Hand-over after the visit to a rural distribution utility.

They need a polymer-insulated drop-out fuse cutout for overhead spurs and pole transformers. When the fuse link melts, the holder must fall open by itself, so that the crew sees the fault from the ground. They expect to take 30,000 a year, and the price only works if we build it for about EUR 40, without the link.

Ratings: 15 kV, 100 A, 50/60 Hz, breaking 8 kA, 95 kV impulse to earth, tested to IEC 60282-2. The sites are coastal, with salt, rain and strong sun. They want at least 300 mm of creepage from live metal to the earthed bracket, and at least 150 mm of air between the upper and lower live metal when open.

What it must fit:
- Their crossarm bracket to IEEE C37.42: a level face and one half-inch (12.7 mm) bolt.
- Bare jumpers of 5 to 11 mm, one or two to a terminal, each terminal loaded with up to 50 N.
- Button-head links to IEEE C37.42: 19 mm button, sheath up to 10 mm, flexible tail up to 5 mm. The link must not carry more than 44 N of steady pull.

Handling: the crew works from the ground or a bucket with a hookstick, the line live. They close the holder, pull it open and lift it out to re-fuse it. The hookstick's finger is up to 16 mm thick and may pull with 200 N on the closed holder. They also open under load with a portable loadbreak tool, which needs a fixed anchor on either side of the holder and puts 100 N on it. Arc gas must not blow toward the operator.

One person carries it up and holds it while bolting, so no more than 4.2 kg. Closed, it must stay within 450 mm in height to clear the equipment below.

---

**What the brief comes down to**

Three load cases size the structure: 200 N on the closed holder's ring, 100 N on a loadbreak anchor, and the holder's own fall against its stop. Three limits shape the layout: 300 mm of creepage within 450 mm of height, 4.2 kg, and 44 N on the link.

**Decisions**

1. **One insulator, held at its middle.** Live metal sits at both ends and the earthed arm in the centre. The alternative is two insulators on a steel channel. A 260 mm channel of 280 mm² weighs 0.57 kg, and two more end fittings add 0.34 kg. Less 0.14 kg for the centre sleeve, that takes 3.85 kg to about 4.6 kg, over the limit.

2. **Eight sheds, four to each half.** A plain cylinder would need 300 mm on each side of the arm, so over 600 mm in all. Sheds of 101 mm at 20.5 mm pitch give about 350 mm from either end to the arm on an insulator 268 mm long. The housing is silicone, for sun and salt, 5 mm thick over a 20 mm glass-fibre rod. The ring load bends the rod with at most 200 N × 201 mm = 40 N m, or 51 MPa.

3. **A lean that opens the holder.** The insulator leans 18° from the vertical and the tube 1.2° more, so a released holder falls forward. The arm's pad is turned back by 18° to lie level on the bracket. Its 14 mm hole takes the half-inch bolt.

4. **A toggle under the tube, latched by a flipper.** If the link's tail pulled directly against the contact thrust, it would carry 68 N, which is over 44 N. So the tail holds only a sprung flipper, and the flipper's window catches a finger on the lower ferrule and keeps the toggle straight. The spring gives about 0.45 N m; on a lever of some 34 mm that is 13 N. When the link melts, the flipper whips the tail out and frees the finger. The toggle's pin lies 2.3 mm ahead of the line from journals to cap, so the thrust itself folds the toggle. A full fold of 71° lowers the cap by about 25 mm.

5. **An upper contact that lets go.** The cap's 12.7 mm ball radius sits 3 mm deep in a dome pressed into a copper leaf. A coil spring gives 4.0 N/mm × 17.1 mm = 68 N. The leaf follows the sinking cap for 4.2 mm, then rests on the stop bracket, and the cap leaves the dome.

6. **Copper only where current flows.** Making the terminal brackets of copper would cost about 90 g of it in each. The price aim decides against that: galvanised steel 4.76 mm thick supports, and a copper strip of 28 × 1.52 mm beside it conducts, at 100/42.6 = 2.3 A/mm². Silver goes only on the leaf, lower contacts, cap and trunnion.

7. **A hinge the holder lifts out of.** The trunnion's 12.7 mm journals lie in 13 mm pockets between flared horns. Two sprung copper contacts, 13 × 1.21 mm each, press on the trunnion's lands, so current bypasses the journals. Lugs inside the cheeks stop the arc's recoil; a lower pair ends the swing at 165°.

8. **A tube that vents downward.** The bore is 12.7 mm for the 10 mm sheath. A gas-giving liner of polyester yarn and melamine-filled epoxy lies inside a glass-epoxy tube of 24 mm. The cap shuts the top, so gas leaves at the foot.

9. **Two horns from one bar.** A 7.94 mm steel rod, welded across the stop bracket, gives an anchor on each side, funnels the holder in and stops it from overshooting. The tool bends it with 100 N × 78 mm; on 49 mm³ that is about 160 MPa, against 355 MPa yield.

**How each family is made at 30,000 a year**

- End and centre fittings: drop-forged S355, ductile enough to crimp. This asks for 5° of draft and bores of 20.24 mm that slide over the rod.
- Housing: silicone injected round the crimped core, with tapered sheds and round rims.
- Hinge, ferrules and connectors in brass, trunnion in phosphor bronze: sand cast, since cores can form the hinge's inside; the ferrules are cast solid and bored. This asks for 1.5° of draft and stock on machined seats.
- Core rod: pultruded stock, sawn to length.
- Brackets, hood, leaf, contacts, backup springs, flipper and strap: progressive dies, with holes clear of the bends.
- Contact spring and flipper spring: coiled from stainless wire.
- Hook rod: bent, with straights between the bends for gripping.
- Tube: wound over its liner, cured with it, then turned at both seats.
- Cap: turned from 25.4 mm hexagon bar.
- Toggle pin: cold headed.
- Bought: M8 carriage bolts, nuts, washers, spring pins, rivets, spacer, stud and link.

**Order of assembly**

1. Crimp the centre and end fittings on the rod in a jig; mould the housing.
2. Weld the hook rod to the stop bracket; galvanise them together.
3. Stack stop bracket, leaf, upper bracket, spring and hood on the upper tongue; bolt and pin them.
4. Rivet contacts and backup springs into the hinge. Pin it under the lower tongue. Put the lower connector's bolt through lower bracket and strap, then bolt both under the hinge, where they cover the pins.
5. Fit both connectors.
6. Bond the ferrules to the tube, drill through both, and pin.
7. Screw the stud into the trunnion. Join trunnion and lower ferrule with the toggle pin; add flipper, spring, spacer and their pin.
8. Fit link and cap, clamp the tail, hang the holder and drop-test it.

**Check against the brief**

- Creepage 300 mm: met, about 350 mm on each half.
- Open gap 150 mm: met, about 175 mm from hook rod to hinge.
- Impulse 95 kV: to be tested. The shortest way through air to the arm, round the shed rims, is about 156 mm, 4 mm short of the 160 mm that IEC 60071-2 gives for 95 kV. It starts at the hook rod; another, of about 157 mm, starts at the end of the lower connector's bolt. Before release the rod must be moved farther from the arm, and the bolt shortened or moved.
- 8 kA breaking, and gas away from the operator: the vent points down; to be tested, like the other ratings, to IEC 60282-2.
- 100 A: to be tested for temperature. The leaf rises to 3.5 A/mm² beside its bolt hole, and the lower contacts run at 3.2, or 4.2 beside their rivets.
- Bracket bolt: met, 14 mm hole.
- Jumpers 5 to 11 mm: met for one. Missed for two of the same size, as one groove takes 5 to 8 mm and the other 8 to 11 mm, where the second of two 8 mm ones stays loose; even an unlike pair is not held at the extremes, such as 5 with 11 mm. Before release, each jumper must get its own keeper and bolt, over a groove that takes 5 to 11 mm; the larger terminals have to be worked out for height, mass and air to the arm. The 50 N bends the upper bracket most beside its bolt hole: 50 N × 44 mm on 72 mm³ is about 31 MPa, against at least 140 MPa yield; the grip is to be tested.
- Link: button and sheath fit, and the notch in the flipper's tip is 6.5 mm wide for the 5 mm tail. Steady pull is estimated at 13 to 18 N with friction, to be tested against 44 N.
- Ring, 200 N: the 32 mm eye takes the 16 mm finger, and so does the trunnion's eye, by which the open holder is lifted out. The ring sees about 65 MPa against some 80 MPa yield; the whole holder is to be proof-tested.
- Loadbreak anchor, 100 N: the rod is sound at 160 MPa; the weld is to be tested.
- Falls open by itself: missed until the hinge's cheeks and the toggle are made strong enough for the blow that ends the fall (see the weak spots). The fold itself is to be tested; the toggle should fold up to a friction coefficient of about 0.5.
- Salt, rain and sun: silicone, zinc, stainless and paint are chosen for them; to be tested.
- Height 450 mm: met as modelled, about 390 mm.
- Mass 4.2 kg: met as modelled, about 3.85 kg. The model still lacks the larger terminals, with a keeper and bolt for each jumper, and the stronger hinge and toggle; these must stay within the 0.35 kg left. A second connector like the present one at each terminal, with its bolt, nut and washers, would alone take 2 × 152 g = 0.30 kg of it.
- EUR 40: not costed, so still open; parts and labour must be priced at 30,000 a year before release.

**Trade-offs and weak spots**

- The falling holder puts an estimated 37 N m on the hinge, whose cheeks have little in reserve, and the pockets may settle slightly the first time. The same blow passes through the toggle, whose pin stands only 13 mm from the heel's stop: 37 N m / 13 mm is about 2.8 kN, which may bend the pin. Drop tests must settle this.
- A 200 N pull against the open stop would give 200 N × 228 mm = 46 N m, more than the cheeks should bear. The 200 N holds for the closed holder only. Once open, the tube has turned 18° + 1.2° + 165° = 184° from upright, so its ring hangs behind the journals, toward the pole, and a pull from below or in front swings it off the stop. The fall does strike the stop, and the holder could break off above the crew, so before release the cheeks with their stop lugs, and the toggle with its pin, must be made strong enough for the fall.
- The pocket throats are open, so an open holder stays in by its weight and by the stop's slanted faces. Whether it also stays in as it rebounds from the fall must be shown in the drop tests; if not, the throats need a catch.

design.py (build123d, millimetres) builds the pieces and their assembly, and ends with product, the parts list, where each made piece names the folder of its shop programs. Its other words: bodies: what moves as one, the first standing still; joins: how the copies of a body hold; joints: a tree, each at 0 in the pose drawn; after: joints that move first; holds_by: the pair that keeps a setting, or hand, or load; lifts_off: kept on by its weight, or free to be pulled out; stops: copies that meet at the end of a range; followers: pushed along until they touch; springs: their two ends; cables: drawn only; order: each copy with the way it comes from, and how far; show: about six seconds of the product at work; stands: false if it is held, hung or bolted down; mounted: what a wall, door or bench holds; in_place: wound, tied or threaded where it sits; limbs: a latch, tab or flap that bends as part of its piece; yearly: how many are made in a year; spec: the ratings, loads, sizes and flows of such a product; turn: leaves its place by turning; tools: tool points with their payload. Part 1 of 2:

FILE: design.py
"""Polymer drop-out fuse cutout, 15 kV, 100 A."""
from math import cos, radians, sin, sqrt, tan

from build123d import *


# Side views are (x, z) or (x, z, corner radius): z along the insulator from its middle, x toward the holder.
TILT, HEIGHT = 18, 218
CAST_DRAFT, FORGE_DRAFT, STOCK = 1.5, 5, 1.5  # the castings' sides taper for a sand mould

# Fasteners: ISO 8678 M8 carriage bolts
BOLT_D, BOLT_PITCH, BOLT_HOLE, SQUARE_HOLE = 8, 1.25, 9, 9
BOLT_HEAD_D, BOLT_HEAD_H, BOLT_SQUARE, BOLT_NECK = 18, 4.8, 8.5, 3
STACK_BOLT, CLAMP_BOLT, BOLT_X = 35, 50, 51.5
NUT_AF, NUT_H = 13, 6.8
WASHER_BORE, WASHER_D, WASHER_T, LOCK_D, CONICAL_D, LOCK_T = 8.4, 16, 1.6, 14.8, 18, 2
DOWELS, DOWEL_HOLE, STACK_PIN, HINGE_PIN = [(60, -8), (60, 8)], 3.2, 22, 12  # two spring pins in each tongue keep contact and hinge in line

# Insulator
ROD_D, ROD_END = 20, 123
CRIMP_BORE, CRIMP_LEAD = 20.24, 22  # the fittings slide over the rod and are then crimped down on it
HOUSING_END, BOSS_D, TRUNK_D, COLLAR_D, NOSE_X, COVER = 134, 40, 30, 29, 31, 4
SHED_D, SHED_RIM, SHED_PITCH, SHED_GROUPS, SHEDS = 101, 2.6, 20.5, (88, -34), 4
SHED_SLOPE, SHED_UNDER = 11, 2
TONGUE_Z, TONGUE_T, TONGUE_W, TONGUE_END = HOUSING_END - COVER, 8.5, 24, 65.5
SOCKET_D, SOCKET_L, SLEEVE_D, SLEEVE_L = 31.5, 31, 33, 40
ARM_D, ARM_KNEE, PAD_ROOT = 19, -58, (-82, -4.5)
PAD_L, PAD_W, PAD_T, PAD_HOLE = 27, 30, 9, 14  # takes the M12 or 1/2 inch bolt of an IEEE C37.42 crossarm bracket

# Fuse holder: sizes from the journals' axis, z along the tube
JOURNAL, LEAN = (111.5, -168.5), 1.2
JOURNAL_D, JOURNAL_END, JOURNAL_CHAMFER, POCKET_D = 12.7, 37, 0.8, 13
SWING, OVERTRAVEL, FOLD, FLIP = 165, 0.4, 71, 90  # degrees
TUBE_X, TUBE_D, TUBE_FOOT, TUBE_L = 32.5, 24, 17.5, 230.5
TUBE_SEAT_D, TUBE_LEAD, LINER_D, BORE = 23, 0.5, 17, 12.7
TUBE_BOND, LINER_BOND = 0.15, 0.05  # epoxy, on the diameter
FERRULE_D, PIN_D, PIN_OFF = 28.5, 3, 11.5
LOWER_Z, LOWER_L, LOWER_PIN = 18.5, 24.2, 28
SHOULDER_Z, SHOULDER_D = 42, 24.4  # seat of the tube's shoulder in the lower ferrule
TOGGLE, EAR_R, EAR_IN, EAR_ROOT = (6.5, 35.5), 7, 10, 15  # the ears' root meets the trunnion's top at the end of the fold
# The toggle pin's rolled end clamps one ear against its shoulder; its head stands clear of the other, so the fork is never pinched
TOGGLE_D, TOGGLE_TAIL, TOGGLE_HOLLOW, TOGGLE_RIM = 6, 4.8, (3.2, 1), (7.6, 1)
TOGGLE_HEAD, TOGGLE_FLOAT, TOGGLE_HOLES, TOGGLE_BORE = (9.5, 2), 0.8, (4.9, 6.1), 6.2
HEEL_X, HEEL_W, LIP_W = 10, 14, 9
HEEL = [(HEEL_X - STOCK, 19.8, 1), (22, 19), (22, 27), (HEEL_X - STOCK, 24.5, 1)]
LATCH_X, LATCH_W, LATCH_SLOT = 17.5, 5.5, 9  # a finger under the heel stands in the flipper's window and locks the toggle
LATCH = [(12.5, 1.5, 1.5), (LATCH_X + STOCK, 1.5, 1.5), (LATCH_X + STOCK, 22), (11, 22)]
LATCH_CUTTER, LATCH_CUTS = 6.35, [(HEEL_X, -1, 16, 25), (LATCH_X, 1, -2, 9)]  # milled faces: place, side, from, to
LIP = [(44, 26), (46.3, 26), (49, 44, 10), (49, 55, 1.8), (45, 55, 1.8), (45, 42), (44, 42)]
UPPER_Z, UPPER_L, UPPER_PIN_Z, UPPER_PIN, PIN_BOSS_D = 217, 36, 7.5, 22, 9
NECK_D, NECK_L, BAND_D, BAND_H = 18, 5, 30, 12.5
THREAD_D, THREAD_PITCH, THREAD_L = 22, 1.5, 10  # six turns engage, which is what the cap has room for
THREAD_PLAY = 0.07  # off the neck and out of the cap: 6g, and 6H after silvering
RING, RING_D, RING_BORE, RING_T, WEB_T, RIM_W = (49, -3.5), 41, 32, 6, 3, 3
WEB = [(11, 1.5), (32, 0.5), (36, 9.5), (14, 35), (11, 35)]
BUMPER, BUMPER_W = [(-13, 9), (-13, 17), (-21.2, 16, 1.5), (-21.2, 10.5, 1.5)], 8  # meets the hook rod before the cap can overshoot the dome
CAP_AF, CAP_H, CAP_FLATS, CAP_BALL_Z, CAP_BALL_R = 25.4, 26, 11, 16, 12.7
BUTTON_D, BUTTON_T, SHEATH_D, SHEATH_L, TAIL_D, TAIL_SQUEEZED = 19, 2.5, 9, 130, 4.5, 2.5  # IEEE C37.42 link
NECK_TOP = UPPER_L + NECK_L + THREAD_L
SOCKET_DEPTH = TUBE_FOOT + TUBE_L - UPPER_Z
TUBE_SEATS = (SHOULDER_Z - TUBE_FOOT, SOCKET_DEPTH + 0.5)  # turned lengths at foot and head
CAP_Z = 257
CAP_DEPTH, CAP_RELIEF_D, CAP_RELIEF_L = UPPER_Z + NECK_TOP + BUTTON_T - CAP_Z, 22.4, 3
CROSS_PINS = [(-PIN_OFF, TOGGLE[1]), (-PIN_OFF, UPPER_Z + UPPER_PIN_Z), (PIN_OFF, UPPER_Z + UPPER_PIN_Z)]

# Trunnion and flipper
FRAME_Y, KNUCKLE_Y, KNUCKLE_Z, CAM_Y, CAM_R, HUB_R, RECESS_R = 10.7, 9, 27.5, 25.5, 24, 8.5, 15.3
CAM_WEB, CAM_WEB_T = [(-1, 0), (3, 13), (8, 16.5, 2), (8, 26.5, 2), (-4, 26.5, 2), (-9, 17)], 5
# The contacts bear on lands above the journals' axis, so their thrust helps to fold the toggle; they follow until the cap has left the leaf
LAND, LAND_R, LAND_ARC, LAND_H, LAND_CUTTER, LAND_RUNOUT = (10, 12.5), 24.5, (180, 41), 0.6, 19.05, 2
HEEL_PAD, HEEL_PAD_H = (20.3, 25.5), 1  # milled stop of the straight toggle
STUD_SEAT, STUD_ANGLE, STUD_L, STUD_IN = (-30.5, 13), 32, 35, 10
STUD_DEPTH, STUD_THREAD, LEG_DEPTH = 14, 22, 9
EYE = [(-37, 27.5, 3), (-20, 48, 8), (-12, 49, 8), (-0.5, 40.5, 3), (-8, 21.5, 3), (-24, 21.5, 3)]
RAIL_SLOT, RAIL_GAP = [(-42, 35), (-9, 35), (-9, 60), (-42, 60)], 8
PIVOT_D, PIVOT_L, PIVOT_HOLE = 5, 60, 5.6  # the hole clears the spring pin's free diameter, 5.5 at most
FLIPPER_T, FLIPPER_W, FLIPPER_R, FLIPPER_TOP = 1.21, 20, 1.3, 9.2
FLIPPER_HEEL, FLIPPER_SIDE, FLIPPER_KNEE, DROOP = -11.2, 24, 27.5, 12
TIP_W, TIP_L, TIP_ANGLE, TIP_R = 12, 11, 72, 3.5
FORK_W, FORK_L, FORK_R, WINDOW_REAR, WINDOW_R = 6.5, 4, 2, 6, 0.6  # the forked tip keeps the link's tail
FLIPPER_EAR = [(FLIPPER_HEEL, 3.5), (-5, -7.5, 5), (FLIPPER_SIDE, 4, 1)]
COIL_WIRE, COIL_R, COIL_PITCH, COIL_TURNS, COIL_LEGS, COIL_RISE, LEG_HOLE = 1.7, 6.8, 1.75, 9, (21, 9.5), (55, DROOP + 2.1), 2
ARBOR = (6.2, 10, 17)  # bore, diameter and length of the spacer in the coil

# Hinge
CHEEK_IN, CHEEK_OUT, RIB_W, RIB_H, NECK_IN, NECK_Y, HINGE_PLAY = 27, 34, 3.5, 2, 18, 26, 1
HORN_X, HORN_Z, HORN_LEAD = 112, (-149, -137), 1.8  # the horns open toward their tips
HINGE_PAD, HINGE_PAD_T, FLARE = (41, 70), 5, (65, 74)
LEDGE_TOP, LEDGE_IN, LEDGE_END = -126.5, 13, 88.5
THROAT_SLOPE, THROAT_RUN, THROAT_L, SEAT_R = 16, 7.8, 10, 6.35
CHEEK = [(47.5, -124, 1.5), (68.5, -124, 2), (70.5, LEDGE_TOP, 2), (93, LEDGE_TOP, 2), (95.5, -117.5, 1.5), (100, -117.5, 1.5), (102.5, -140, 10),
         (102.5, -155), (104, -161), (107.8, -175.2, 5), (118.2, -172.2, 5), (115, -161, 2), (119.5, -153, 4), (122, -137.5, 2), (128, -137.5, 2),
         (128, -185, 3), (121, -190, 8), (112, -193, 2), (110.5, -188.5, 1.5), (112.5, -186.5), (98.5, -186.5, 16), (85, -161, 10), (74, -142.5, 3), (51, -140, 2)]
RIBS = [[(76.5, -128), (76.5, -139, 8), (107, -177.3, 8), (125, -177.3, 4), (125, -170)], [(97.8, -121), (100, -140, 10), (100, -168)]]
RIVET_D, RIVET_HOLE, RIVET_GRIP, RIVET_X = 3, 3.1, 7, (75.2, 82.4)
CONTACT_T, CONTACT_W, CONTACT_Y, CONTACT_ROOT, CONTACT_TIP, CONTACT_SLOPE = 1.21, 13, 19, 70.6, 9, 10
BACKUP_T, BACKUP_R, CONTACT_CORNERS = 0.91, 5.5, (5, 3)
CONTACT_FREE, BACKUP_FREE, COIL_FREE = -2.7, -10, -125  # degrees of preload; all three are bent less when free, so the leaves open toward the lands and the coil unwinds
# Lugs inside the cheeks, from the journals' axis. The upper pair takes the closed holder's recoil on its cams;
# the lower pair ends the swing, with faces that press the journals down into their pockets
RECOIL_LUG, STOP_LUG, HINGE_LUG_H = [(-13.8, 21.7, 1), (-6, 25.5), (-15.5, 42, 1)], (10.5, 9, 15), 8

# Brackets and upper contact
STRIP_T, STRIP_W, BRACKET_T, BRACKET_R, BRACKET_END, CORNER_R = 1.52, 28, 4.76, 3.5, 65.5, 3
POST_X, POST_TOP, FOOT, STRAP_END, CLAMP_Z = 27, 183, (43.5, -182), -175, (169, -162)
STOP_T, STOP_R, STOP_REAR, STOP_KNEE, STOP_X, STOP_SLOPE = 6.35, 8, 35, 80.5, 123.5, 37
HOOK_D, HOOK_R, HOOK_CHAMFER, HOOK = 7.938, 12, 1, [(122, 21, 62), (158, 21, 60.5), (200, 42, 75.5), (184.5, 48, 96.5)]
HOOD_T, HOOD_R, HOOD_W, HOOD_H, HOOD_X, HOOD_CORNER = 1.9, 3, 38, 15.5, (36.5, 170), 4
HOOD_RIB_X, HOOD_RIB = 72, (16, 8, 3, 1)  # length, width and corner of the flat top; height
DOME_D, DOME_H = 14, 4  # seats the cap below and centres the spring above
PEG_D, PEG_H, PEG_R, PEG_ANGLE = 5, 1.1, 8.8, 35  # four half-sheared pegs centre the spring in the hood
SEAT_TILT, SEAT_REAR, SEAT_FRONT, RAMP_L, RAMP_ANGLE, LEAF_R, LEAF_NOSE_R = 2, 27.5, 17, 34.5, 31, 4, 10
LEAF_SINK, LEAF_LIFT = 3.5, 4  # degrees
SPRING_D, SPRING_WIRE, SPRING_COILS, SPRING_FREE = 28, 2.2, 3, 47

# Parallel-groove connector: z along its bolt, x along the conductor
CLAMP_L, CLAMP_W, CLAMP_T, KEEPER_T, KEEPER_R, KEEPER_PARTING = 26, 34, 7, 11.5, 5, 11
LUG_L, LUG_T, LUG_H, LUG_PLAY, KEEPER_LUG = 8, 4.5, 11.5, 1.25, 10
GROOVES = [(-9, 4, 2.25), (9.7, 5.5, 3.75)]  # place, radius, depth: conductors of 5 to 8 and 8 to 11
ROCKER_R, ROCKER_SLOPE, KEEPER_SLOT = 12, 11, (13, 10)  # on one conductor the keeper rocks under its washer until its far edge bears

UP = (Align.CENTER, Align.CENTER, Align.MIN)
DOWN = (Align.CENTER, Align.CENTER, Align.MAX)


def step(point, length, angle):
    """The point that lies a length away in the side view, at an angle from +x toward +z."""
    return point[0] + length * cos(radians(angle)), point[1] + length * sin(radians(angle))


def spot(point, y=0):
    return Pos(point[0], y, point[1])


def leaned(point, angle):
    """A point of the side view turned forward about the origin."""
    return step(step((0, 0), point[0], -angle), point[1], 90 - angle)


def ply(depth, radius):
    """The middle line of a strip that lies so far under the hinge's ledge and behind the trunnion's land."""
    (x, z), level = step(TOUCH, -depth, CONTACT_SLOPE), LEDGE_UNDER - depth
    return [(CONTACT_ROOT, level), (x - (level - z) * tan(radians(CONTACT_SLOPE)), level, radius), step((x, z), CONTACT_TIP, CONTACT_SLOPE - 90)]


# Levels of the two bolted stacks
BOLT_SEAT = TONGUE_Z - TONGUE_T
LEAF_Z = TONGUE_Z + STOP_T + STRIP_T / 2
HOOD_UNDER = TONGUE_Z + STOP_T + STRIP_T + BRACKET_T
HOOD_TOP = HOOD_UNDER + HOOD_T
STRAP_Z = -TONGUE_Z - HINGE_PAD_T - STRIP_T / 2
STACK_FOOT = STRAP_Z - STRIP_T / 2 - BRACKET_T
LEDGE_UNDER = LEDGE_TOP - RIVET_GRIP + CONTACT_T + BACKUP_T
HINGE_SEATS = [(-TONGUE_Z, 1, 26, 78, TONGUE_W + 1), (-TONGUE_Z - HINGE_PAD_T, -1, 26, 78, STRIP_W + 1),
               (LEDGE_UNDER, -1, HINGE_PAD[1] + 0.1, 95, 2 * CONTACT_Y + CONTACT_W + 1)]  # milled for tongue, strap and contacts
POST_FRONT = POST_X + STRIP_T + BRACKET_T

# The leaf's dome sits on the cap's ball, and the spring stands round it; with the holder open the leaf rests on the stop bracket
CAP_CROWN, CAP_SHOULDER = sqrt(CAP_BALL_R**2 - (CAP_H - CAP_BALL_Z) ** 2), step((0, CAP_BALL_Z), CAP_BALL_R, 20)
BALL = step(step(JOURNAL, TUBE_X, -LEAN), CAP_Z + CAP_BALL_Z, 90 - LEAN)
SEAT = step(BALL, CAP_BALL_R * sqrt(2) - DOME_D / 2 - DOME_H + STRIP_T / 2, 90 + SEAT_TILT)
SEAT_KNEE, RAMP_KNEE = step(SEAT, -SEAT_REAR, SEAT_TILT), step(SEAT, SEAT_FRONT, SEAT_TILT)
SPRING_Z = SEAT[1] + STRIP_T / 2 + SPRING_D / 2 * tan(radians(SEAT_TILT))

# Middle lines of the bent strips, with the inner radius at each bend
STRIP_X, BRACKET_X, NESTED_R = POST_X + STRIP_T / 2, POST_FRONT - BRACKET_T / 2, BRACKET_R + BRACKET_T
LEAF = [(STRIP_X, POST_TOP), (STRIP_X, LEAF_Z, NESTED_R), (SEAT_KNEE[0] - (LEAF_Z - SEAT_KNEE[1]) / tan(radians(STOP_SLOPE)), LEAF_Z, LEAF_R),
        (*SEAT_KNEE, LEAF_R), (*RAMP_KNEE, LEAF_R), step(RAMP_KNEE, RAMP_L, RAMP_ANGLE)]
UPPER_BRACKET = [(BRACKET_X, POST_TOP), (BRACKET_X, HOOD_UNDER - BRACKET_T / 2, BRACKET_R), (BRACKET_END, HOOD_UNDER - BRACKET_T / 2)]
STRAP = [(STRIP_X, STRAP_END), (STRIP_X, STRAP_Z, NESTED_R), (BRACKET_END, STRAP_Z)]
LOWER_BRACKET = [FOOT, (BRACKET_X, FOOT[1], BRACKET_R), (BRACKET_X, STACK_FOOT + BRACKET_T / 2, BRACKET_R), (BRACKET_END, STACK_FOOT + BRACKET_T / 2)]
STOP_Z = TONGUE_Z + STOP_T / 2
STOP = [(STOP_REAR, STOP_Z), (STOP_KNEE, STOP_Z, STOP_R), (STOP_X, STOP_Z - (STOP_X - STOP_KNEE) * tan(radians(STOP_SLOPE)), STOP_R), (STOP_X, HOOK[0][2] + HOOK_D / 2)]
HOOD_Y, HOOD_Z = (HOOD_W - HOOD_T) / 2, HOOD_TOP - HOOD_T / 2
HOOD = [(-HOOD_Y, HOOD_TOP - HOOD_H), (-HOOD_Y, HOOD_Z, HOOD_R), (HOOD_Y, HOOD_Z, HOOD_R), (HOOD_Y, HOOD_TOP - HOOD_H)]
PEG_PLACES = [step((SEAT[0], 0), r, angle) for r in (PEG_R, -PEG_R) for angle in (PEG_ANGLE, -PEG_ANGLE)]
HOOD_L, HOOD_MID = HOOD_X[1] - HOOD_X[0], sum(HOOD_X) / 2
# The lower contacts stand steeper than the hinge's throat, so they seat the journals and press harder while the holder recoils
THROAT = step(JOURNAL, THROAT_RUN, 90 + THROAT_SLOPE)
TOUCH = step(step(step(JOURNAL, LAND[0], -LEAN), LAND[1], 90 - LEAN), -LAND_R, CONTACT_SLOPE)
CONTACT, BACKUP = ply(CONTACT_T / 2, BACKUP_R + BACKUP_T), ply(CONTACT_T + BACKUP_T / 2, BACKUP_R)
CONTACT_Z = CONTACT[0][1]
FLOOR_Z = FLIPPER_TOP - FLIPPER_T / 2
FLIPPER_TIP = [(FLIPPER_SIDE, FLOOR_Z), (FLIPPER_KNEE, FLOOR_Z, TIP_R), step((FLIPPER_KNEE, FLOOR_Z), TIP_L, TIP_ANGLE)]
WINDOW_FRONT = (LATCH_X - leaned((0, FLIPPER_TOP - FLIPPER_T), DROOP)[0]) / cos(radians(DROOP))
WINDOW = [(x, side * LATCH_SLOT / 2, WINDOW_R) for x, side in ((WINDOW_REAR, -1), (WINDOW_FRONT, -1), (WINDOW_FRONT, 1), (WINDOW_REAR, 1))]
FORK = [(0, -FORK_W / 2), (-FORK_L, 0, FORK_R), (0, FORK_W / 2)]
TRUNNION = [(*step(STUD_SEAT, -14, -STUD_ANGLE), 1.5), step(STUD_SEAT, 26, -STUD_ANGLE), leaned((0, FLIPPER_TOP), DROOP), (*leaned((14.5, FLIPPER_TOP), DROOP), 1),
            (16, 12.5, 2), (HEEL_X - HEEL_PAD_H, 19.5, 1), (HEEL_X - HEEL_PAD_H, 28, 3), (13.5, 32.5, 4), (13.5, 39.5, 7), (-11.5, 54, 11), (-22, 52, 11), (-43.5, 25, 4)]
CAM = [(0, 0), (0, CAM_R, 1.5), (*step((0, 0), CAM_R, 107), 15), (*step((0, 0), CAM_R, 125), 1.5), step(LAND, LAND_R - LAND_H, LAND_ARC[0] + 5)]
HOOK_PATH = [(x, -y, z) for x, y, z in HOOK[::-1]] + HOOK

# The torsion spring runs from its leg in the trunnion round the pivot to its leg under the flipper
COIL_ANGLE = 360 * COIL_TURNS - 180 + COIL_RISE[0] - COIL_RISE[1]
COIL_Y = COIL_PITCH * COIL_ANGLE / 720
COIL_ENDS = [step((0, 0), COIL_R, 270 - COIL_RISE[0]), step((0, 0), COIL_R, 90 - COIL_RISE[1])]
LEG_TIPS = [spot(step(end, leg, 180 - rise), y) for end, leg, rise, y in zip(COIL_ENDS, COIL_LEGS, COIL_RISE, (COIL_Y, -COIL_Y))]

# Places; z of each points out of the face
PAD = spot(PAD_ROOT) * Rot(0, -TILT, 0)
FLIPPER = Rot(0, DROOP, 0)
STUD = spot(STUD_SEAT) * Rot(0, 180 + STUD_ANGLE, 0)
LEG_SEAT = LEG_TIPS[0] * Rot(0, 90 + COIL_RISE[0], 0) * Pos((COIL_WIRE - LEG_HOLE) / 2, 0, LEG_DEPTH - 1)
CLAMPS = [Pos(POST_X, 0, z) * Rot(0, -90, 0) for z in CLAMP_Z]


def outline(points, plane=Plane.XZ):
    """A sketch through corners, rounded where they have a radius."""
    with BuildSketch(plane) as sketch:
        Polygon(*[p[:2] for p in points], align=None)
        for u, v, *radius in points:
            if radius:
                fillet(sketch.vertices().sort_by_distance((u, v, 0))[0], radius[0])
    return sketch.sketch


def band(path, t, plane=Plane.XZ):
    """The edge view of a strip of thickness t along a middle line."""
    points = [Vector(p[:2]) for p in path]
    lefts = [(b - a).normalized().rotate(Axis.Z, 90) for a, b in zip(points, points[1:])]
    sides = {1: [], -1: []}
    for p, corner, a, b in zip(points, path, lefts[:1] + lefts, lefts + lefts[-1:]):
        for side, edge in sides.items():
            q = p + (a + b) * (side * t / 2 / (1 + a.dot(b)))
            edge.append((q.X, q.Y, *[r + t * (side * a.cross(b).Z < 0) for r in corner[2:]]))
    return outline(sides[-1] + sides[1][::-1], plane)


def disc(centre, d, plane=Plane.XZ):
    with BuildSketch(plane) as sketch:
        with Locations(centre):
            Circle(d / 2)
    return sketch.sketch


def tapered(sketch, depth, angle=CAST_DRAFT):
    """A sketch extruded with draft on all its walls."""
    face = sketch.face()
    prism = Solid.extrude(face, face.normal_at() * depth)
    return prism.draft(prism.faces().filter_by(Plane(face), reverse=True), Plane(face), angle) if angle else prism


# Features; each works on the part that is being built

def strip(path, t, width, corners=(CORNER_R, CORNER_R)):
    """A bent strip with rounded corners at both ends."""
    extrude(band(path, t), width / 2, both=True)
    for (x, z), radius in zip((path[0], path[-1]), corners):
        fillet([min(edges(), key=lambda e: (e.center() - Vector(x, y, z)).length) for y in (-width / 2, width / 2)], radius)


def emboss(middle, t, length, width, corner, h):
    """A boss with a flat top and walls at 45 degrees, pressed up from a sheet's middle plane."""
    for side, mode in ((1, Mode.ADD), (-1, Mode.SUBTRACT)):
        with BuildSketch(Plane(middle).offset(side * t / 2), mode=Mode.PRIVATE) as foot:
            Circle(corner + h) if length == 2 * corner else RectangleRounded(length + 2 * h, width + 2 * h, corner + h)
        add(tapered(foot.sketch, h, 45), mode=mode)


def pierce(place, size, depth=20, square=False):
    with Locations(place):
        Box(size, size, depth, mode=Mode.SUBTRACT) if square else Cylinder(size / 2, depth, mode=Mode.SUBTRACT)


def dowel_holes(z, d=DOWEL_HOLE):
    pierce([(x, y, z) for x, y in DOWELS], d)


def cross_hole(centre, d):
    extrude(disc(centre, d), 2 * JOURNAL_END, both=True, mode=Mode.SUBTRACT)


def drafted(sketch, depth, angle=CAST_DRAFT, mode=Mode.ADD):
    """A cast feature on both sides of the parting, y = 0."""
    half = tapered(sketch, depth, angle)
    add([half, half.mirror(Plane.XZ)], mode=mode)


def ring(bore, d, length):
    with BuildPart() as part:
        Cylinder(d / 2, length, align=UP)
        Hole(bore / 2)
    return part.part


# Insulator

def make_core_rod():
    with BuildPart() as part:
        Cylinder(ROD_D / 2, 2 * ROD_END)
    return part.part


def end_forging():
    with BuildPart() as part:
        half = TONGUE_W / 2
        extrude(outline([(0, -half), (TONGUE_END, -half, 4), (TONGUE_END, half, 4), (0, half)], Plane.XY), TONGUE_T, taper=FORGE_DRAFT)
        fillet(part.edges().group_by(Axis.Z)[-1], 1)
        revolve(outline([(0, 0), (-SOCKET_D / 2, 0), (SOCKET_L * tan(radians(FORGE_DRAFT)) - SOCKET_D / 2, SOCKET_L, 2), (0, SOCKET_L)]))
        fillet(part.edges(Select.NEW).filter_by(lambda e: e.center().Z > 0.1), 2)
    return part.part


def make_end_fitting(bore=CRIMP_BORE):
    with BuildPart() as part:
        add(end_forging())
        with Locations((0, 0, SOCKET_L)):
            CounterSinkHole(bore / 2, CRIMP_LEAD / 2, SOCKET_L + ROD_END - TONGUE_Z, 90)
        pierce((BOLT_X, 0), SQUARE_HOLE, square=True)
        dowel_holes(0, PIN_D)
    return part.part


def centre_forging():
    with BuildPart() as part:
        end = SLEEVE_D / 2 - SLEEVE_L / 2 * tan(radians(FORGE_DRAFT))
        revolve(outline([(0, -SLEEVE_L / 2), (end, -SLEEVE_L / 2, 2), (SLEEVE_D / 2, 0), (end, SLEEVE_L / 2, 2), (0, SLEEVE_L / 2)]))
        with BuildSketch(Plane.YZ.offset(ARM_KNEE), mode=Mode.PRIVATE) as bar:
            with BuildLine():
                for start in (-45, 45, 135, 225):
                    CenterArc((0, 0), ARM_D / 2, start, 90)
            make_face()
        with BuildSketch(Plane(PAD * Plane.YZ.location), mode=Mode.PRIVATE) as flat:
            y, z = PAD_W / 2 - 1.5, PAD_T / 2
            with BuildLine():
                for s in (1, -1):
                    ThreePointArc((s * y, -s * z), (s * PAD_W / 2, 0), (s * y, s * z))
                    Line((s * y, s * z), (-s * y, s * z))
            make_face()
        extrude(bar.sketch, -ARM_KNEE)
        fillet(part.edges(Select.NEW), 2)
        loft([bar.sketch, flat.sketch], ruled=True)
        extrude(flat.sketch, -PAD_L)
        eye = Plane(PAD * Pos(-PAD_L, 0))
        with BuildSketch(Plane(eye.location * Plane.YZ.location)):
            add(flat.sketch_local)
            split(bisect_by=Plane.YZ)
        revolve(axis=Axis(eye.origin, eye.z_dir), revolution_arc=180)
    return part.part


def make_centre_fitting(bore=CRIMP_BORE):
    with BuildPart() as part:
        add(centre_forging())
        with Locations(Rot(180, 0, 0) * Pos(0, 0, SLEEVE_L / 2)):
            CounterSinkHole(bore / 2, CRIMP_LEAD / 2, SLEEVE_L, 90)
        pierce(PAD * Pos(-PAD_L, 0), PAD_HOLE)
    return part.part


END_PLACES = [Pos(0, 0, TONGUE_Z) * Rot(180, 0, 0), Pos(0, 0, -TONGUE_Z)]


def crimped_core():
    return [make_core_rod(), make_centre_fitting(ROD_D), *[place * make_end_fitting(ROD_D) for place in END_PLACES]]


def make_housing():
    inserts = crimped_core()
    rim, profile = SHED_D / 2, [(0, HOUSING_END), (BOSS_D / 2, HOUSING_END)]
    for first in SHED_GROUPS:
        for i in range(SHEDS):
            z = first - i * SHED_PITCH
            above, below = (TRUNK_D if i else BOSS_D) / 2, (TRUNK_D if i < SHEDS - 1 else BOSS_D) / 2
            profile += [(above, z + SHED_RIM / 2 + (rim - above) * tan(radians(SHED_SLOPE)), 2), (rim, z + SHED_RIM / 2, 1.2),
                        (rim, z - SHED_RIM / 2, 1.2), (below, z - SHED_RIM / 2 - (rim - below) * tan(radians(SHED_UNDER)), 2)]
    with BuildPart() as part:
        revolve(outline(profile + [(BOSS_D / 2, -HOUSING_END), (0, -HOUSING_END)]))
        with Locations(*[(NOSE_X / 2, 0, side * (TONGUE_Z - TONGUE_T / 2)) for side in (1, -1)]):
            Box(NOSE_X, TONGUE_W + 2 * COVER, TONGUE_T + 2 * COVER)
        noses = part.edges().filter_by(GeomType.LINE).filter_by(lambda e: abs(e.center().Z) > BOLT_SEAT - 2 * COVER and e.center().X > BOSS_D / 2 + 1)
        fillet(noses + part.edges().filter_by(GeomType.CIRCLE).filter_by(lambda e: abs(e.center().Z) > TONGUE_Z), 2)
        extrude(disc((0, 0), COLLAR_D, Plane.YZ), -BOSS_D / 2 - 0.5)
        add(inserts, mode=Mode.SUBTRACT)
    return part.part


# Upper contact

def make_stop_bracket():
    with BuildPart() as part:
        strip(STOP, STOP_T, TONGUE_W)
        pierce((BOLT_X, 0, STOP_Z), BOLT_HOLE)
        dowel_holes(STOP_Z)
    return part.part


def make_hook_rod():
    with BuildPart() as part:
        with BuildLine() as path:
            FilletPolyline(*HOOK_PATH, radius=HOOK_R)
        with BuildSketch(Plane(path.line @ 0, z_dir=path.line % 0)):
            Circle(HOOK_D / 2)
        sweep()
        chamfer(part.faces().filter_by(GeomType.PLANE).edges(), HOOK_CHAMFER)
    return part.part


def make_contact_leaf():
    with BuildPart() as part:
        strip(LEAF, STRIP_T, STRIP_W, (CORNER_R, LEAF_NOSE_R))
        emboss(spot(SEAT) * Rot(0, -SEAT_TILT, 0), STRIP_T, DOME_D, DOME_D, DOME_D / 2, DOME_H)
        pierce([Pos(BOLT_X, 0, LEAF_Z), CLAMPS[0]], BOLT_HOLE)
        dowel_holes(LEAF_Z)
    return part.part


def make_upper_bracket():
    with BuildPart() as part:
        strip(UPPER_BRACKET, BRACKET_T, STRIP_W)
        pierce((BOLT_X, 0, HOOD_UNDER), BOLT_HOLE)
        pierce(CLAMPS[0], SQUARE_HOLE, square=True)
        dowel_holes(HOOD_UNDER)
    return part.part


def make_hood():
    """Its length lies along y, with the open front toward -y."""
    with BuildPart() as part:
        strip(HOOD, HOOD_T, HOOD_L, (HOOD_CORNER, HOOD_CORNER))
        emboss(Pos(0, HOOD_MID - HOOD_RIB_X, HOOD_Z) * Rot(0, 0, 90), HOOD_T, *HOOD_RIB)
        for z, mode in ((HOOD_UNDER, Mode.ADD), (HOOD_TOP, Mode.SUBTRACT)):
            with Locations([(y, HOOD_MID - x, z) for x, y in PEG_PLACES]):
                Cylinder(PEG_D / 2, PEG_H, align=DOWN, mode=mode)
        pierce((0, HOOD_MID - BOLT_X, HOOD_TOP), BOLT_HOLE)
        pierce([(y, HOOD_MID - x, HOOD_TOP) for x, y in DOWELS], DOWEL_HOLE)
    return part.part


def make_contact_spring():
    return ring(SPRING_D - 2 * SPRING_WIRE, SPRING_D, HOOD_UNDER - SPRING_Z)


# Hinge and terminals

def hinge_plan(neck, cheek, shift=0):
    """A top view that is narrow at the bolt and flares to the cheeks."""
    side = [(0, neck), (FLARE[0] + shift, neck, 3), (FLARE[1] + shift, cheek, 3), (150, cheek)]
    return outline([(x, -y, *r) for x, y, *r in side] + side[::-1], Plane.XY)


def hinge_inside():
    return hinge_plan(NECK_IN, CHEEK_IN, 0.5)


def hinge_casting():
    far, pad_top, pad_under, ledge_under = 250, STOCK - TONGUE_Z, -TONGUE_Z - HINGE_PAD_T - STOCK, LEDGE_UNDER - STOCK
    with BuildPart() as room:  # between the walls: all but the bolt pad, the two ledges and the lugs
        extrude(hinge_inside(), -far)
        ledge = [(LEDGE_IN, 0), (LEDGE_IN, ledge_under), (CHEEK_IN, ledge_under, 2), (CHEEK_IN, -far), (CHEEK_OUT, -far), (CHEEK_OUT, 0)]
        for side in (1, -1):
            extrude(outline([(side * y, *rest) for y, *rest in ledge], Plane.YZ.offset(HINGE_PAD[1])), LEDGE_END - HINGE_PAD[1], mode=Mode.SUBTRACT)
        tongue = TONGUE_W / 2 + HINGE_PLAY
        saddle = [(tongue, pad_top, 2), (tongue, 0), (CHEEK_OUT, 0), (CHEEK_OUT, pad_under)]
        extrude(outline(saddle + [(-y, *rest) for y, *rest in saddle[::-1]], Plane.YZ), HINGE_PAD[1], mode=Mode.SUBTRACT)
        with BuildSketch(Plane(spot(JOURNAL) * Plane.XZ.location).offset(CHEEK_IN - HINGE_LUG_H), mode=Mode.PRIVATE) as lugs:
            add(outline(RECOIL_LUG, Plane.XY))
            with Locations(Rot(0, 0, -SWING - LEAN) * Pos(0, STOP_LUG[0])):
                RectangleRounded(*STOP_LUG[1:], 1, align=Align.MIN)
        near = extrude(lugs.sketch, HINGE_LUG_H, dir=(0, -1, 0), mode=Mode.SUBTRACT)
        mirror(near, Plane.XZ, mode=Mode.SUBTRACT)
        mouth = [(CHEEK_IN, HORN_Z[0]), (CHEEK_IN + HORN_LEAD, HORN_Z[1])]
        extrude(outline(mouth + [(-y, z) for y, z in mouth[::-1]], Plane.YZ.offset(HORN_X)), far)
    with BuildPart() as part:
        drafted(outline(CHEEK), CHEEK_OUT)
        extrude(hinge_plan(NECK_Y, CHEEK_OUT), -far, mode=Mode.INTERSECT)
        add(room.part, mode=Mode.SUBTRACT)
        extrude(outline([(HINGE_PAD[0], pad_under), (BOLT_X, pad_under), (BOLT_X, pad_top), (HINGE_PAD[0], pad_top)]), TONGUE_W / 2, both=True)
        for rib, height in zip(RIBS, (RIB_H, RIB_H / 2)):
            drafted(band(rib, RIB_W, Plane.XZ.offset(CHEEK_OUT)), height, 15)
    return part.part


def throat():
    """The journal's way into its pocket."""
    with BuildSketch(Plane.XZ) as sketch:
        with BuildLine():
            Polyline(JOURNAL, THROAT, step(THROAT, THROAT_L, 90))
            offset(amount=POCKET_D / 2)
        make_face()
    return sketch.sketch


def make_hinge():
    with BuildPart() as part:
        add(hinge_casting())
        for z, up, rear, front, width in HINGE_SEATS:
            with BuildSketch(Plane.XY.offset(z)):
                with Locations(((rear + front) / 2, 0)):
                    RectangleRounded(front - rear, width, SEAT_R)
            extrude(amount=up * 3 * STOCK, mode=Mode.SUBTRACT)
        extrude(throat(), JOURNAL_END, both=True, mode=Mode.SUBTRACT)
        pierce((BOLT_X, 0, -TONGUE_Z), BOLT_HOLE)
        pierce([(x, y, LEDGE_TOP) for x in RIVET_X for y in (-CONTACT_Y, CONTACT_Y)], RIVET_HOLE)
        dowel_holes(-TONGUE_Z, RIVET_HOLE)
    return part.part


def make_lower_contact():
    with BuildPart() as part:
        strip(CONTACT, CONTACT_T, CONTACT_W, CONTACT_CORNERS)
        pierce([(x, 0, CONTACT_Z) for x in RIVET_X], RIVET_HOLE)
    return part.part


def make_backup_spring():
    with BuildPart() as part:
        strip(BACKUP, BACKUP_T, CONTACT_W, CONTACT_CORNERS)
        pierce([(x, 0, CONTACT_Z) for x in RIVET_X], RIVET_HOLE)
    return part.part


def make_strap():
    with BuildPart() as part:
        strip(STRAP, STRIP_T, STRIP_W)
        pierce([Pos(BOLT_X, 0, STRAP_Z), CLAMPS[1]], BOLT_HOLE)
    return part.part


def make_lower_bracket():
    with BuildPart() as part:
        strip(LOWER_BRACKET, BRACKET_T, STRIP_W)
        pierce((BOLT_X, 0, STACK_FOOT), BOLT_HOLE)
        pierce(CLAMPS[1], SQUARE_HOLE, square=True)
    return part.part


def grooves(side):
    for y, radius, depth in GROOVES:
        extrude(disc((y, CLAMP_T + side * (radius - depth)), 2 * radius, Plane.YZ), CLAMP_L, both=True, mode=Mode.SUBTRACT)


def connector_casting():
    with BuildPart() as part:
        with BuildSketch(Plane.XY.offset(-STOCK)):
            Rectangle(CLAMP_L, CLAMP_W)
            with GridLocations(CLAMP_L - LUG_L, 0, 2, 1):
                RectangleRounded(LUG_L, CLAMP_W + 2 * (LUG_PLAY + LUG_T), 1.2)
        extrude(amount=LUG_H + STOCK, taper=CAST_DRAFT)
        y = CLAMP_W / 2 + LUG_PLAY
        extrude(outline([(-y, CLAMP_T, 0.7), (y, CLAMP_T, 0.7), (y + 0.2, LUG_H), (-y - 0.2, LUG_H)], Plane.YZ), CLAMP_L, both=True, mode=Mode.SUBTRACT)
        grooves(1)
    return part.part


def make_connector_body():
    with BuildPart() as part:
        add(connector_casting())
        split(bisect_by=Plane.XY)
        Hole(BOLT_HOLE / 2)
    return part.part


def make_connector_keeper():
    with BuildPart() as part:
        parting, back = Plane.XY.offset(KEEPER_PARTING), CLAMP_T + KEEPER_T - KEEPER_PARTING
        for plane, height in ((parting, back), (parting.reverse(), KEEPER_PARTING - CLAMP_T)):
            with BuildSketch(plane):
                Rectangle(CLAMP_L, CLAMP_W)
            extrude(amount=height, taper=CAST_DRAFT)
        fillet(part.edges().group_by(Axis.Z)[-1], KEEPER_R)
        ridge = (0, CLAMP_T + KEEPER_T + ROCKER_R * (1 / cos(radians(ROCKER_SLOPE)) - 1), ROCKER_R)
        roof = [(0, -CLAMP_W), step(ridge, CLAMP_W, -ROCKER_SLOPE), ridge, step(ridge, -CLAMP_W, ROCKER_SLOPE)]
        extrude(outline(roof, Plane.YZ), CLAMP_L, both=True, mode=Mode.INTERSECT)
        with BuildSketch(parting):
            RectangleRounded(LUG_L, CLAMP_W + 2 * (LUG_PLAY + LUG_T), 1.2)
        extrude(amount=LUG_T, taper=CAST_DRAFT)
        with BuildSketch(parting.reverse()):
            with GridLocations(0, CLAMP_W + 2 * LUG_PLAY + LUG_T, 1, 2):
                RectangleRounded(LUG_L, LUG_T, 1.2)
        extrude(amount=KEEPER_LUG, taper=CAST_DRAFT)
        grooves(-1)
        for plane in (parting, parting.reverse()):
            with BuildSketch(plane, mode=Mode.PRIVATE) as slot:
                SlotOverall(*KEEPER_SLOT, rotation=90)
            add(tapered(slot.sketch, KEEPER_T, -CAST_DRAFT), mode=Mode.SUBTRACT)
    return part.part


# Fuse holder

def make_fuse_tube():
    with BuildPart() as part:
        Cylinder((TUBE_SEAT_D - TUBE_BOND) / 2, TUBE_L, align=UP)
        chamfer(part.edges().filter_by(GeomType.CIRCLE), TUBE_LEAD)
        with Locations((0, 0, TUBE_SEATS[0])):
            Cylinder(TUBE_D / 2, TUBE_L - sum(TUBE_SEATS), align=UP)
        Hole(LINER_D / 2)
        for x, z in CROSS_PINS:
            cross_hole((x, z - TUBE_FOOT), PIN_D)
    return part.part


def make_liner():
    return ring(BORE, LINER_D - LINER_BOND, TUBE_L)


def upper_casting():
    """The barrel with its pull ring, without neck and bore."""
    with BuildPart() as part:
        revolve(outline([(0, -1.5), (BAND_D / 2, 0.5, 1), (BAND_D / 2, BAND_H), (FERRULE_D / 2, BAND_H + 1), (FERRULE_D / 2, UPPER_L, 2), (0, UPPER_L)]))
        drafted(outline(WEB), WEB_T / 2)
        drafted(outline(BUMPER), BUMPER_W / 2)
        for a, b, inward in ((WEB[0], WEB[1], 90), (WEB[2], WEB[3], 220)):
            drafted(band([step(a, 1.2, inward), step(b, 1.2, inward)], RIM_W), RING_T / 2 - 0.5, 5)
        for x in (-PIN_OFF, PIN_OFF):
            drafted(disc((x, UPPER_PIN_Z), PIN_BOSS_D), UPPER_PIN / 2, 3)
        centre = Plane(spot(RING))
        section = [(RING_BORE / 2, 0), (RING_BORE / 2 + 0.3, -RING_T / 2, 1.5), (RING_D / 2 - 0.3, -RING_T / 2, 1.5)]
        section += [(RING_D / 2, 0), *[(r, -y, edge) for r, y, edge in section[:0:-1]]]
        revolve(outline(section, centre), Axis(centre.origin, (0, 1, 0)))
    return part.part


def make_upper_ferrule():
    with BuildPart() as part:
        add(upper_casting())
        neck, major, root = NECK_D / 2, THREAD_D / 2, UPPER_L + NECK_L
        revolve(outline([(0, UPPER_L), (neck, UPPER_L), (neck, root), (major, root), (major, NECK_TOP - 1), (major - 1, NECK_TOP), (0, NECK_TOP)]))
        with Locations((0, 0, SOCKET_DEPTH)):
            Cylinder(TUBE_SEAT_D / 2, UPPER_L, align=DOWN, mode=Mode.SUBTRACT)
        Hole(BORE / 2)
        for x in (-PIN_OFF, PIN_OFF):
            cross_hole((x, UPPER_PIN_Z), PIN_D)
    return part.part


def lower_casting():
    """The barrel with its ears, heel, latch and lip, without the bore."""
    with BuildPart() as part:
        (x, z), r = TOGGLE, EAR_R
        drafted(outline([(x - r, z - r, r - 0.5), (TUBE_X, z - r), (TUBE_X, z + r), (x - r, z + r, r - 0.5)]), LOWER_PIN / 2)
        extrude(outline([(-r, -EAR_IN), (EAR_ROOT, -EAR_IN, 2), (EAR_ROOT, EAR_IN, 2), (-r, EAR_IN)], Plane.XY), 2 * z, mode=Mode.SUBTRACT)
        wall, top = TUBE_X + FERRULE_D / 2, LOWER_Z + LOWER_L
        revolve(outline([(TUBE_X, LOWER_Z - 2), (wall, LOWER_Z), (wall, top), (TUBE_X, top + 2)]), Axis((TUBE_X, 0, 0), (0, 0, 1)))
        drafted(outline(HEEL), HEEL_W / 2)
        drafted(outline(LATCH), LATCH_W / 2)
        drafted(outline(LIP), LIP_W / 2)
    return part.part


def make_lower_ferrule():
    with BuildPart() as part:
        add(lower_casting())
        with Locations((TUBE_X, 0, SHOULDER_Z)):
            Hole(TUBE_SEAT_D / 2)
            Cylinder(SHOULDER_D / 2, LOWER_L, align=UP, mode=Mode.SUBTRACT)
        for d, side in zip(TOGGLE_HOLES, (1, -1)):
            extrude(disc(TOGGLE, d), side * LOWER_PIN, mode=Mode.SUBTRACT)
        cross_hole((TUBE_X - PIN_OFF, TOGGLE[1]), PIN_D)
        with BuildSketch(Plane.XZ):
            for x, side, low, high in LATCH_CUTS:
                with Locations((x + side * LATCH_CUTTER / 2, (low + high) / 2)):
                    SlotCenterToCenter(high - low, LATCH_CUTTER, rotation=90)
        extrude(amount=KNUCKLE_Y, both=True, mode=Mode.SUBTRACT)
    return part.part


def make_toggle_pin(rim=TOGGLE_RIM):
    """From the outside of the near ear; before it is rolled, the rim is a length of the hollow tail."""
    shoulder, neck, (head, head_h), (hollow, depth) = LOWER_PIN / 2 - EAR_IN, LOWER_PIN + TOGGLE_FLOAT, TOGGLE_HEAD, TOGGLE_HOLLOW
    profile = [(0, depth), (hollow, depth), (hollow, -rim[1], 0.35), (rim[0], -rim[1], 0.35), *[(d, 0) for d in sorted({rim[0], TOGGLE_TAIL}, reverse=True)],
               (TOGGLE_TAIL, shoulder), (TOGGLE_D, shoulder), (TOGGLE_D, neck, 0.3), (head, neck), (head, neck + head_h, 0.5), (0, neck + head_h)]
    with BuildPart() as part:
        revolve(outline([(d / 2, *rest) for d, *rest in profile]))
    return part.part


def cast_land():
    with BuildSketch(Plane.XZ.offset(FRAME_Y)) as land:
        with BuildLine():
            arc = CenterArc(LAND, LAND_R + 1.2 * STOCK, *LAND_ARC)
            Polyline(arc @ 1, (-1, 0), (-1, LAND[1]), arc @ 0)
        make_face()
    return land.sketch


def trunnion_body(stock=0):
    """With stock, the heel's pad, the cams' sides and the journals are as cast."""
    with BuildSketch(Plane.XZ) as recess:  # for flipper and spring; the step at its front stops the flipper both ways
        Circle(RECESS_R)
        with Locations(Rot(0, 0, -DROOP) * Pos(FLIPPER_TOP, FLIPPER_TOP)):
            Rectangle(RECESS_R, RECESS_R, align=Align.MIN, mode=Mode.SUBTRACT)
    side, angle, front = Plane.XZ.offset(FRAME_Y), CAST_DRAFT if stock else 0, HEEL_X - 2 * HEEL_PAD_H
    with BuildPart() as part:
        drafted(outline(TRUNNION) - recess.sketch, FRAME_Y)
        drafted(outline(EYE, Plane.XZ.offset(-FRAME_Y)), FRAME_Y, mode=Mode.SUBTRACT)
        drafted(outline([(-50, KNUCKLE_Z), (20, KNUCKLE_Z), (20, 60), (-50, 60)], Plane.XZ.offset(-FRAME_Y)), FRAME_Y - KNUCKLE_Y, 15, Mode.SUBTRACT)
        extrude(outline(RAIL_SLOT), RAIL_GAP / 2, both=True, mode=Mode.SUBTRACT)
        extrude(outline([(front, 0), (20, 0), (20, HEEL_PAD[0] + 1), (front, HEEL_PAD[0] + 1)]), LATCH_SLOT / 2, both=True, mode=Mode.SUBTRACT)
        drafted(outline([(front, HEEL_PAD[0]), *[(HEEL_X + stock, z) for z in HEEL_PAD], (front, HEEL_PAD[1])]), HEEL_W / 2, angle)
        drafted(outline(CAM_WEB, side), CAM_WEB_T)
        for sketch in (outline(CAM, side), disc((0, 0), 2 * HUB_R, side), cast_land()):
            drafted(sketch, CAM_Y + stock - FRAME_Y)
        drafted(disc((0, 0), JOURNAL_D + 2.2 * stock, Plane.XZ.offset(CAM_Y)), JOURNAL_END - CAM_Y, angle)
    return part.part


def make_trunnion():
    with BuildPart() as part:
        add(trunnion_body())
        with BuildSketch(Plane.XZ.offset(FRAME_Y), Plane.XZ.offset(-CAM_Y)):  # the lands are milled
            with BuildLine(mode=Mode.PRIVATE):
                path = CenterArc(LAND, LAND_R + LAND_CUTTER / 2, LAND_ARC[0] - LAND_RUNOUT, LAND_ARC[1] + 2 * LAND_RUNOUT)
            SlotArc(path, LAND_CUTTER)
        extrude(amount=CAM_Y - FRAME_Y, mode=Mode.SUBTRACT)
        chamfer(part.edges().filter_by(lambda e: abs(e.center().Y) > JOURNAL_END - 0.1), JOURNAL_CHAMFER)
        cross_hole((0, 0), PIVOT_D)
        cross_hole(TOGGLE, TOGGLE_BORE)
        pierce(STUD, BOLT_D, 2 * STUD_DEPTH)
        pierce(LEG_SEAT, LEG_HOLE, 2 * LEG_DEPTH)
    return part.part


def make_flipper():
    with BuildPart() as part:
        y = (FLIPPER_W - FLIPPER_T) / 2
        channel = [(-y, -HUB_R), (-y, FLOOR_Z, FLIPPER_R), (y, FLOOR_Z, FLIPPER_R), (y, -HUB_R)]
        extrude(band(channel, FLIPPER_T, Plane.YZ.offset(FLIPPER_HEEL)), FLIPPER_SIDE - FLIPPER_HEEL)
        extrude(outline([*FLIPPER_EAR, (FLIPPER_SIDE, RECESS_R), (FLIPPER_HEEL, RECESS_R)]), FLIPPER_W, both=True, mode=Mode.INTERSECT)
        extrude(band(FLIPPER_TIP, FLIPPER_T), TIP_W / 2, both=True)
        extrude(outline(FORK, Plane(spot(FLIPPER_TIP[-1]) * Rot(0, -TIP_ANGLE, 0))), FLIPPER_T, both=True, mode=Mode.SUBTRACT)
        extrude(outline(WINDOW, Plane.XY.offset(FLOOR_Z)), FLIPPER_T, both=True, mode=Mode.SUBTRACT)
        cross_hole((0, 0), PIVOT_HOLE)
    return part.part


def spring_path():
    x, z = COIL_ENDS[0]
    coil = Plane((0, COIL_Y, 0), x_dir=(x, 0, z), z_dir=(0, -1, 0)) * Edge.make_helix(COIL_PITCH, 2 * COIL_Y, COIL_R)
    return Wire([Edge.make_line(LEG_TIPS[0].position, coil @ 0), coil, Edge.make_line(coil @ 1, LEG_TIPS[1].position)])


def make_flipper_spring():
    path = spring_path()
    with BuildPart() as part:
        with BuildSketch(Plane(path @ 0, z_dir=path % 0)):
            Circle(COIL_WIRE / 2)
        sweep(path=path)
    return part.part


def make_cap():
    with BuildPart() as part:
        with BuildSketch(Plane.XZ):
            with BuildLine():
                Polyline((CAP_CROWN, CAP_H), (0, CAP_H), (0, 0), (CAP_AF / 2, 0), (FERRULE_D / 2, 1), (FERRULE_D / 2, CAP_FLATS), CAP_SHOULDER)
                RadiusArc(CAP_SHOULDER, (CAP_CROWN, CAP_H), -CAP_BALL_R)
            make_face()
        revolve()
        with BuildSketch():
            RegularPolygon(CAP_AF / 2, 6, major_radius=False)
        extrude(amount=CAP_H, mode=Mode.INTERSECT)
        Cylinder(THREAD_D / 2, CAP_DEPTH, align=UP, mode=Mode.SUBTRACT)
        with Locations((0, 0, CAP_DEPTH)):
            Cylinder(CAP_RELIEF_D / 2, CAP_RELIEF_L, align=DOWN, mode=Mode.SUBTRACT)
    return part.part


# Bought parts

def dome(d, height, plane):
    with BuildSketch(plane) as half:
        with BuildLine():
            Polyline((0, height), (0, 0), (d / 2, 0))
            TangentArc((0, height), (d / 2, 0), tangent=(1, 0))
        make_face()
    revolve(half.sketch)


def make_bolt(length):
    with BuildPart() as part:
        dome(BOLT_HEAD_D, BOLT_HEAD_H, Plane.XZ)
        Box(BOLT_SQUARE, BOLT_SQUARE, BOLT_NECK, align=DOWN)
        Cylinder(BOLT_D / 2, length, align=DOWN)
        chamfer(part.edges().sort_by(Axis.Z)[0], 0.6)
    return part.part


def make_nut():
    with BuildPart() as part:
        flat, corner = NUT_AF / 2, NUT_AF / 2 + 1.1
        revolve(outline([(BOLT_D / 2, 0), (flat - 0.1, 0), (corner, 0.9), (corner, NUT_H - 0.9), (flat - 0.1, NUT_H), (BOLT_D / 2, NUT_H)]))
        with BuildSketch():
            RegularPolygon(flat, 6, major_radius=False)
        extrude(amount=NUT_H, mode=Mode.INTERSECT)
    return part.part


def make_lock_washer():
    with BuildPart() as part:
        add(ring(WASHER_BORE, LOCK_D, LOCK_T))
        with Locations(Pos(0, -LOCK_D / 2, LOCK_T / 2) * Rot(0, 25, 0)):
            Box(1, LOCK_D, 3 * LOCK_T, mode=Mode.SUBTRACT)
    return part.part


def make_stud():
    with BuildPart() as part:
        Cylinder(BOLT_D / 2, STUD_L, align=DOWN)
        chamfer(part.edges().filter_by(GeomType.CIRCLE), 0.6)
    return part.part

def make_rivet(d, grip):
    with BuildPart() as part:
        dome(1.75 * d, 0.6 * d, Plane.XZ)
        Cylinder(d / 2, grip / 2, align=DOWN)
        mirror(about=Plane.XY.offset(-grip / 2))
    return part.part


def make_spring_pin(d, length):
    return ring(0.6 * d, d, length)


def make_fuse_link():
    with BuildPart() as part:
        Cylinder(BUTTON_D / 2, BUTTON_T, align=UP)
        Cylinder(SHEATH_D / 2, SHEATH_L, align=DOWN)
    return part.part


# The cutout hangs with its mounting pad level
FRAME = Pos(0, 0, HEIGHT) * Rot(0, TILT, 0)
HOLDER = FRAME * spot(JOURNAL) * Rot(0, LEAN, 0)
TUBE = HOLDER * Pos(TUBE_X, 0, 0)
ACROSS, OVER = Rot(90, 0, 0), Rot(180, 0, 0)
STACK_TOPS = [FRAME * Pos(BOLT_X, 0, HOOD_TOP), FRAME * Pos(BOLT_X, 0, STACK_FOOT) * OVER]
KEEPER_TOPS = [FRAME * place * Pos(0, 0, CLAMP_T + KEEPER_T) for place in CLAMPS]

if __name__ == "__main__":
    nut, washer, conical = make_nut(), ring(WASHER_BORE, WASHER_D, WASHER_T), ring(WASHER_BORE, CONICAL_D, LOCK_T)
    assembly = Compound(children=[
        FRAME * make_core_rod(),  # Core rod-1
        *[FRAME * place * make_end_fitting() for place in END_PLACES],  # End fitting
        FRAME * make_centre_fitting(),  # Centre fitting-1
        FRAME * make_housing(),  # Housing-1
        FRAME * make_stop_bracket(),  # Stop bracket-1
        FRAME * make_hook_rod(),  # Hook rod-1
        FRAME * make_contact_leaf(),  # Contact leaf-1
        FRAME * make_upper_bracket(),  # Upper bracket-1
        FRAME * Pos(HOOD_MID, 0, 0) * Rot(0, 0, 90) * make_hood(),  # Hood-1
        FRAME * Pos(SEAT[0], 0, SPRING_Z) * make_contact_spring(),  # Contact spring-1
        FRAME * make_hinge(),  # Hinge-1
        *[FRAME * Pos(0, y, 0) * make_lower_contact() for y in (-CONTACT_Y, CONTACT_Y)],  # Lower contact
        *[FRAME * Pos(0, y, 0) * make_backup_spring() for y in (-CONTACT_Y, CONTACT_Y)],  # Backup spring
        *[FRAME * Pos(x, y, LEDGE_TOP) * make_rivet(RIVET_D, RIVET_GRIP) for y in (-CONTACT_Y, CONTACT_Y) for x in RIVET_X],  # Contact rivet
        FRAME * make_strap(),  # Strap-1
        FRAME * make_lower_bracket(),  # Lower bracket-1
        *[FRAME * place * Pos(BOLT_X, 0, TONGUE_T) * make_bolt(STACK_BOLT) for place in END_PLACES],  # Stack bolt
        *[FRAME * Pos(x, y, HOOD_TOP - STACK_PIN) * make_spring_pin(PIN_D, STACK_PIN) for x, y in DOWELS],  # Stack pin
        *[FRAME * Pos(x, y, -BOLT_SEAT - HINGE_PIN - 1) * make_spring_pin(PIN_D, HINGE_PIN) for x, y in DOWELS],  # Hinge pin
        *[place * conical for place in STACK_TOPS],  # Conical washer
        *[place * Pos(0, 0, LOCK_T) * nut for place in STACK_TOPS],  # Nut
        *[FRAME * place * make_connector_body() for place in CLAMPS],  # Connector body
        *[FRAME * place * make_connector_keeper() for place in CLAMPS],  # Connector keeper
        *[FRAME * Pos(POST_FRONT, 0, z) * Rot(0, 90, 0) * make_bolt(CLAMP_BOLT) for z in CLAMP_Z],  # Connector bolt
        *[place * washer for place in KEEPER_TOPS],  # Washer
        *[place * Pos(0, 0, WASHER_T) * make_lock_washer() for place in KEEPER_TOPS],  # Lock washer
        *[place * Pos(0, 0, WASHER_T + LOCK_T) * nut for place in KEEPER_TOPS],  # Nut
        TUBE * Pos(0, 0, TUBE_FOOT) * make_fuse_tube(),  # Fuse tube-1
        TUBE * Pos(0, 0, TUBE_FOOT) * make_liner(),  # Liner-1
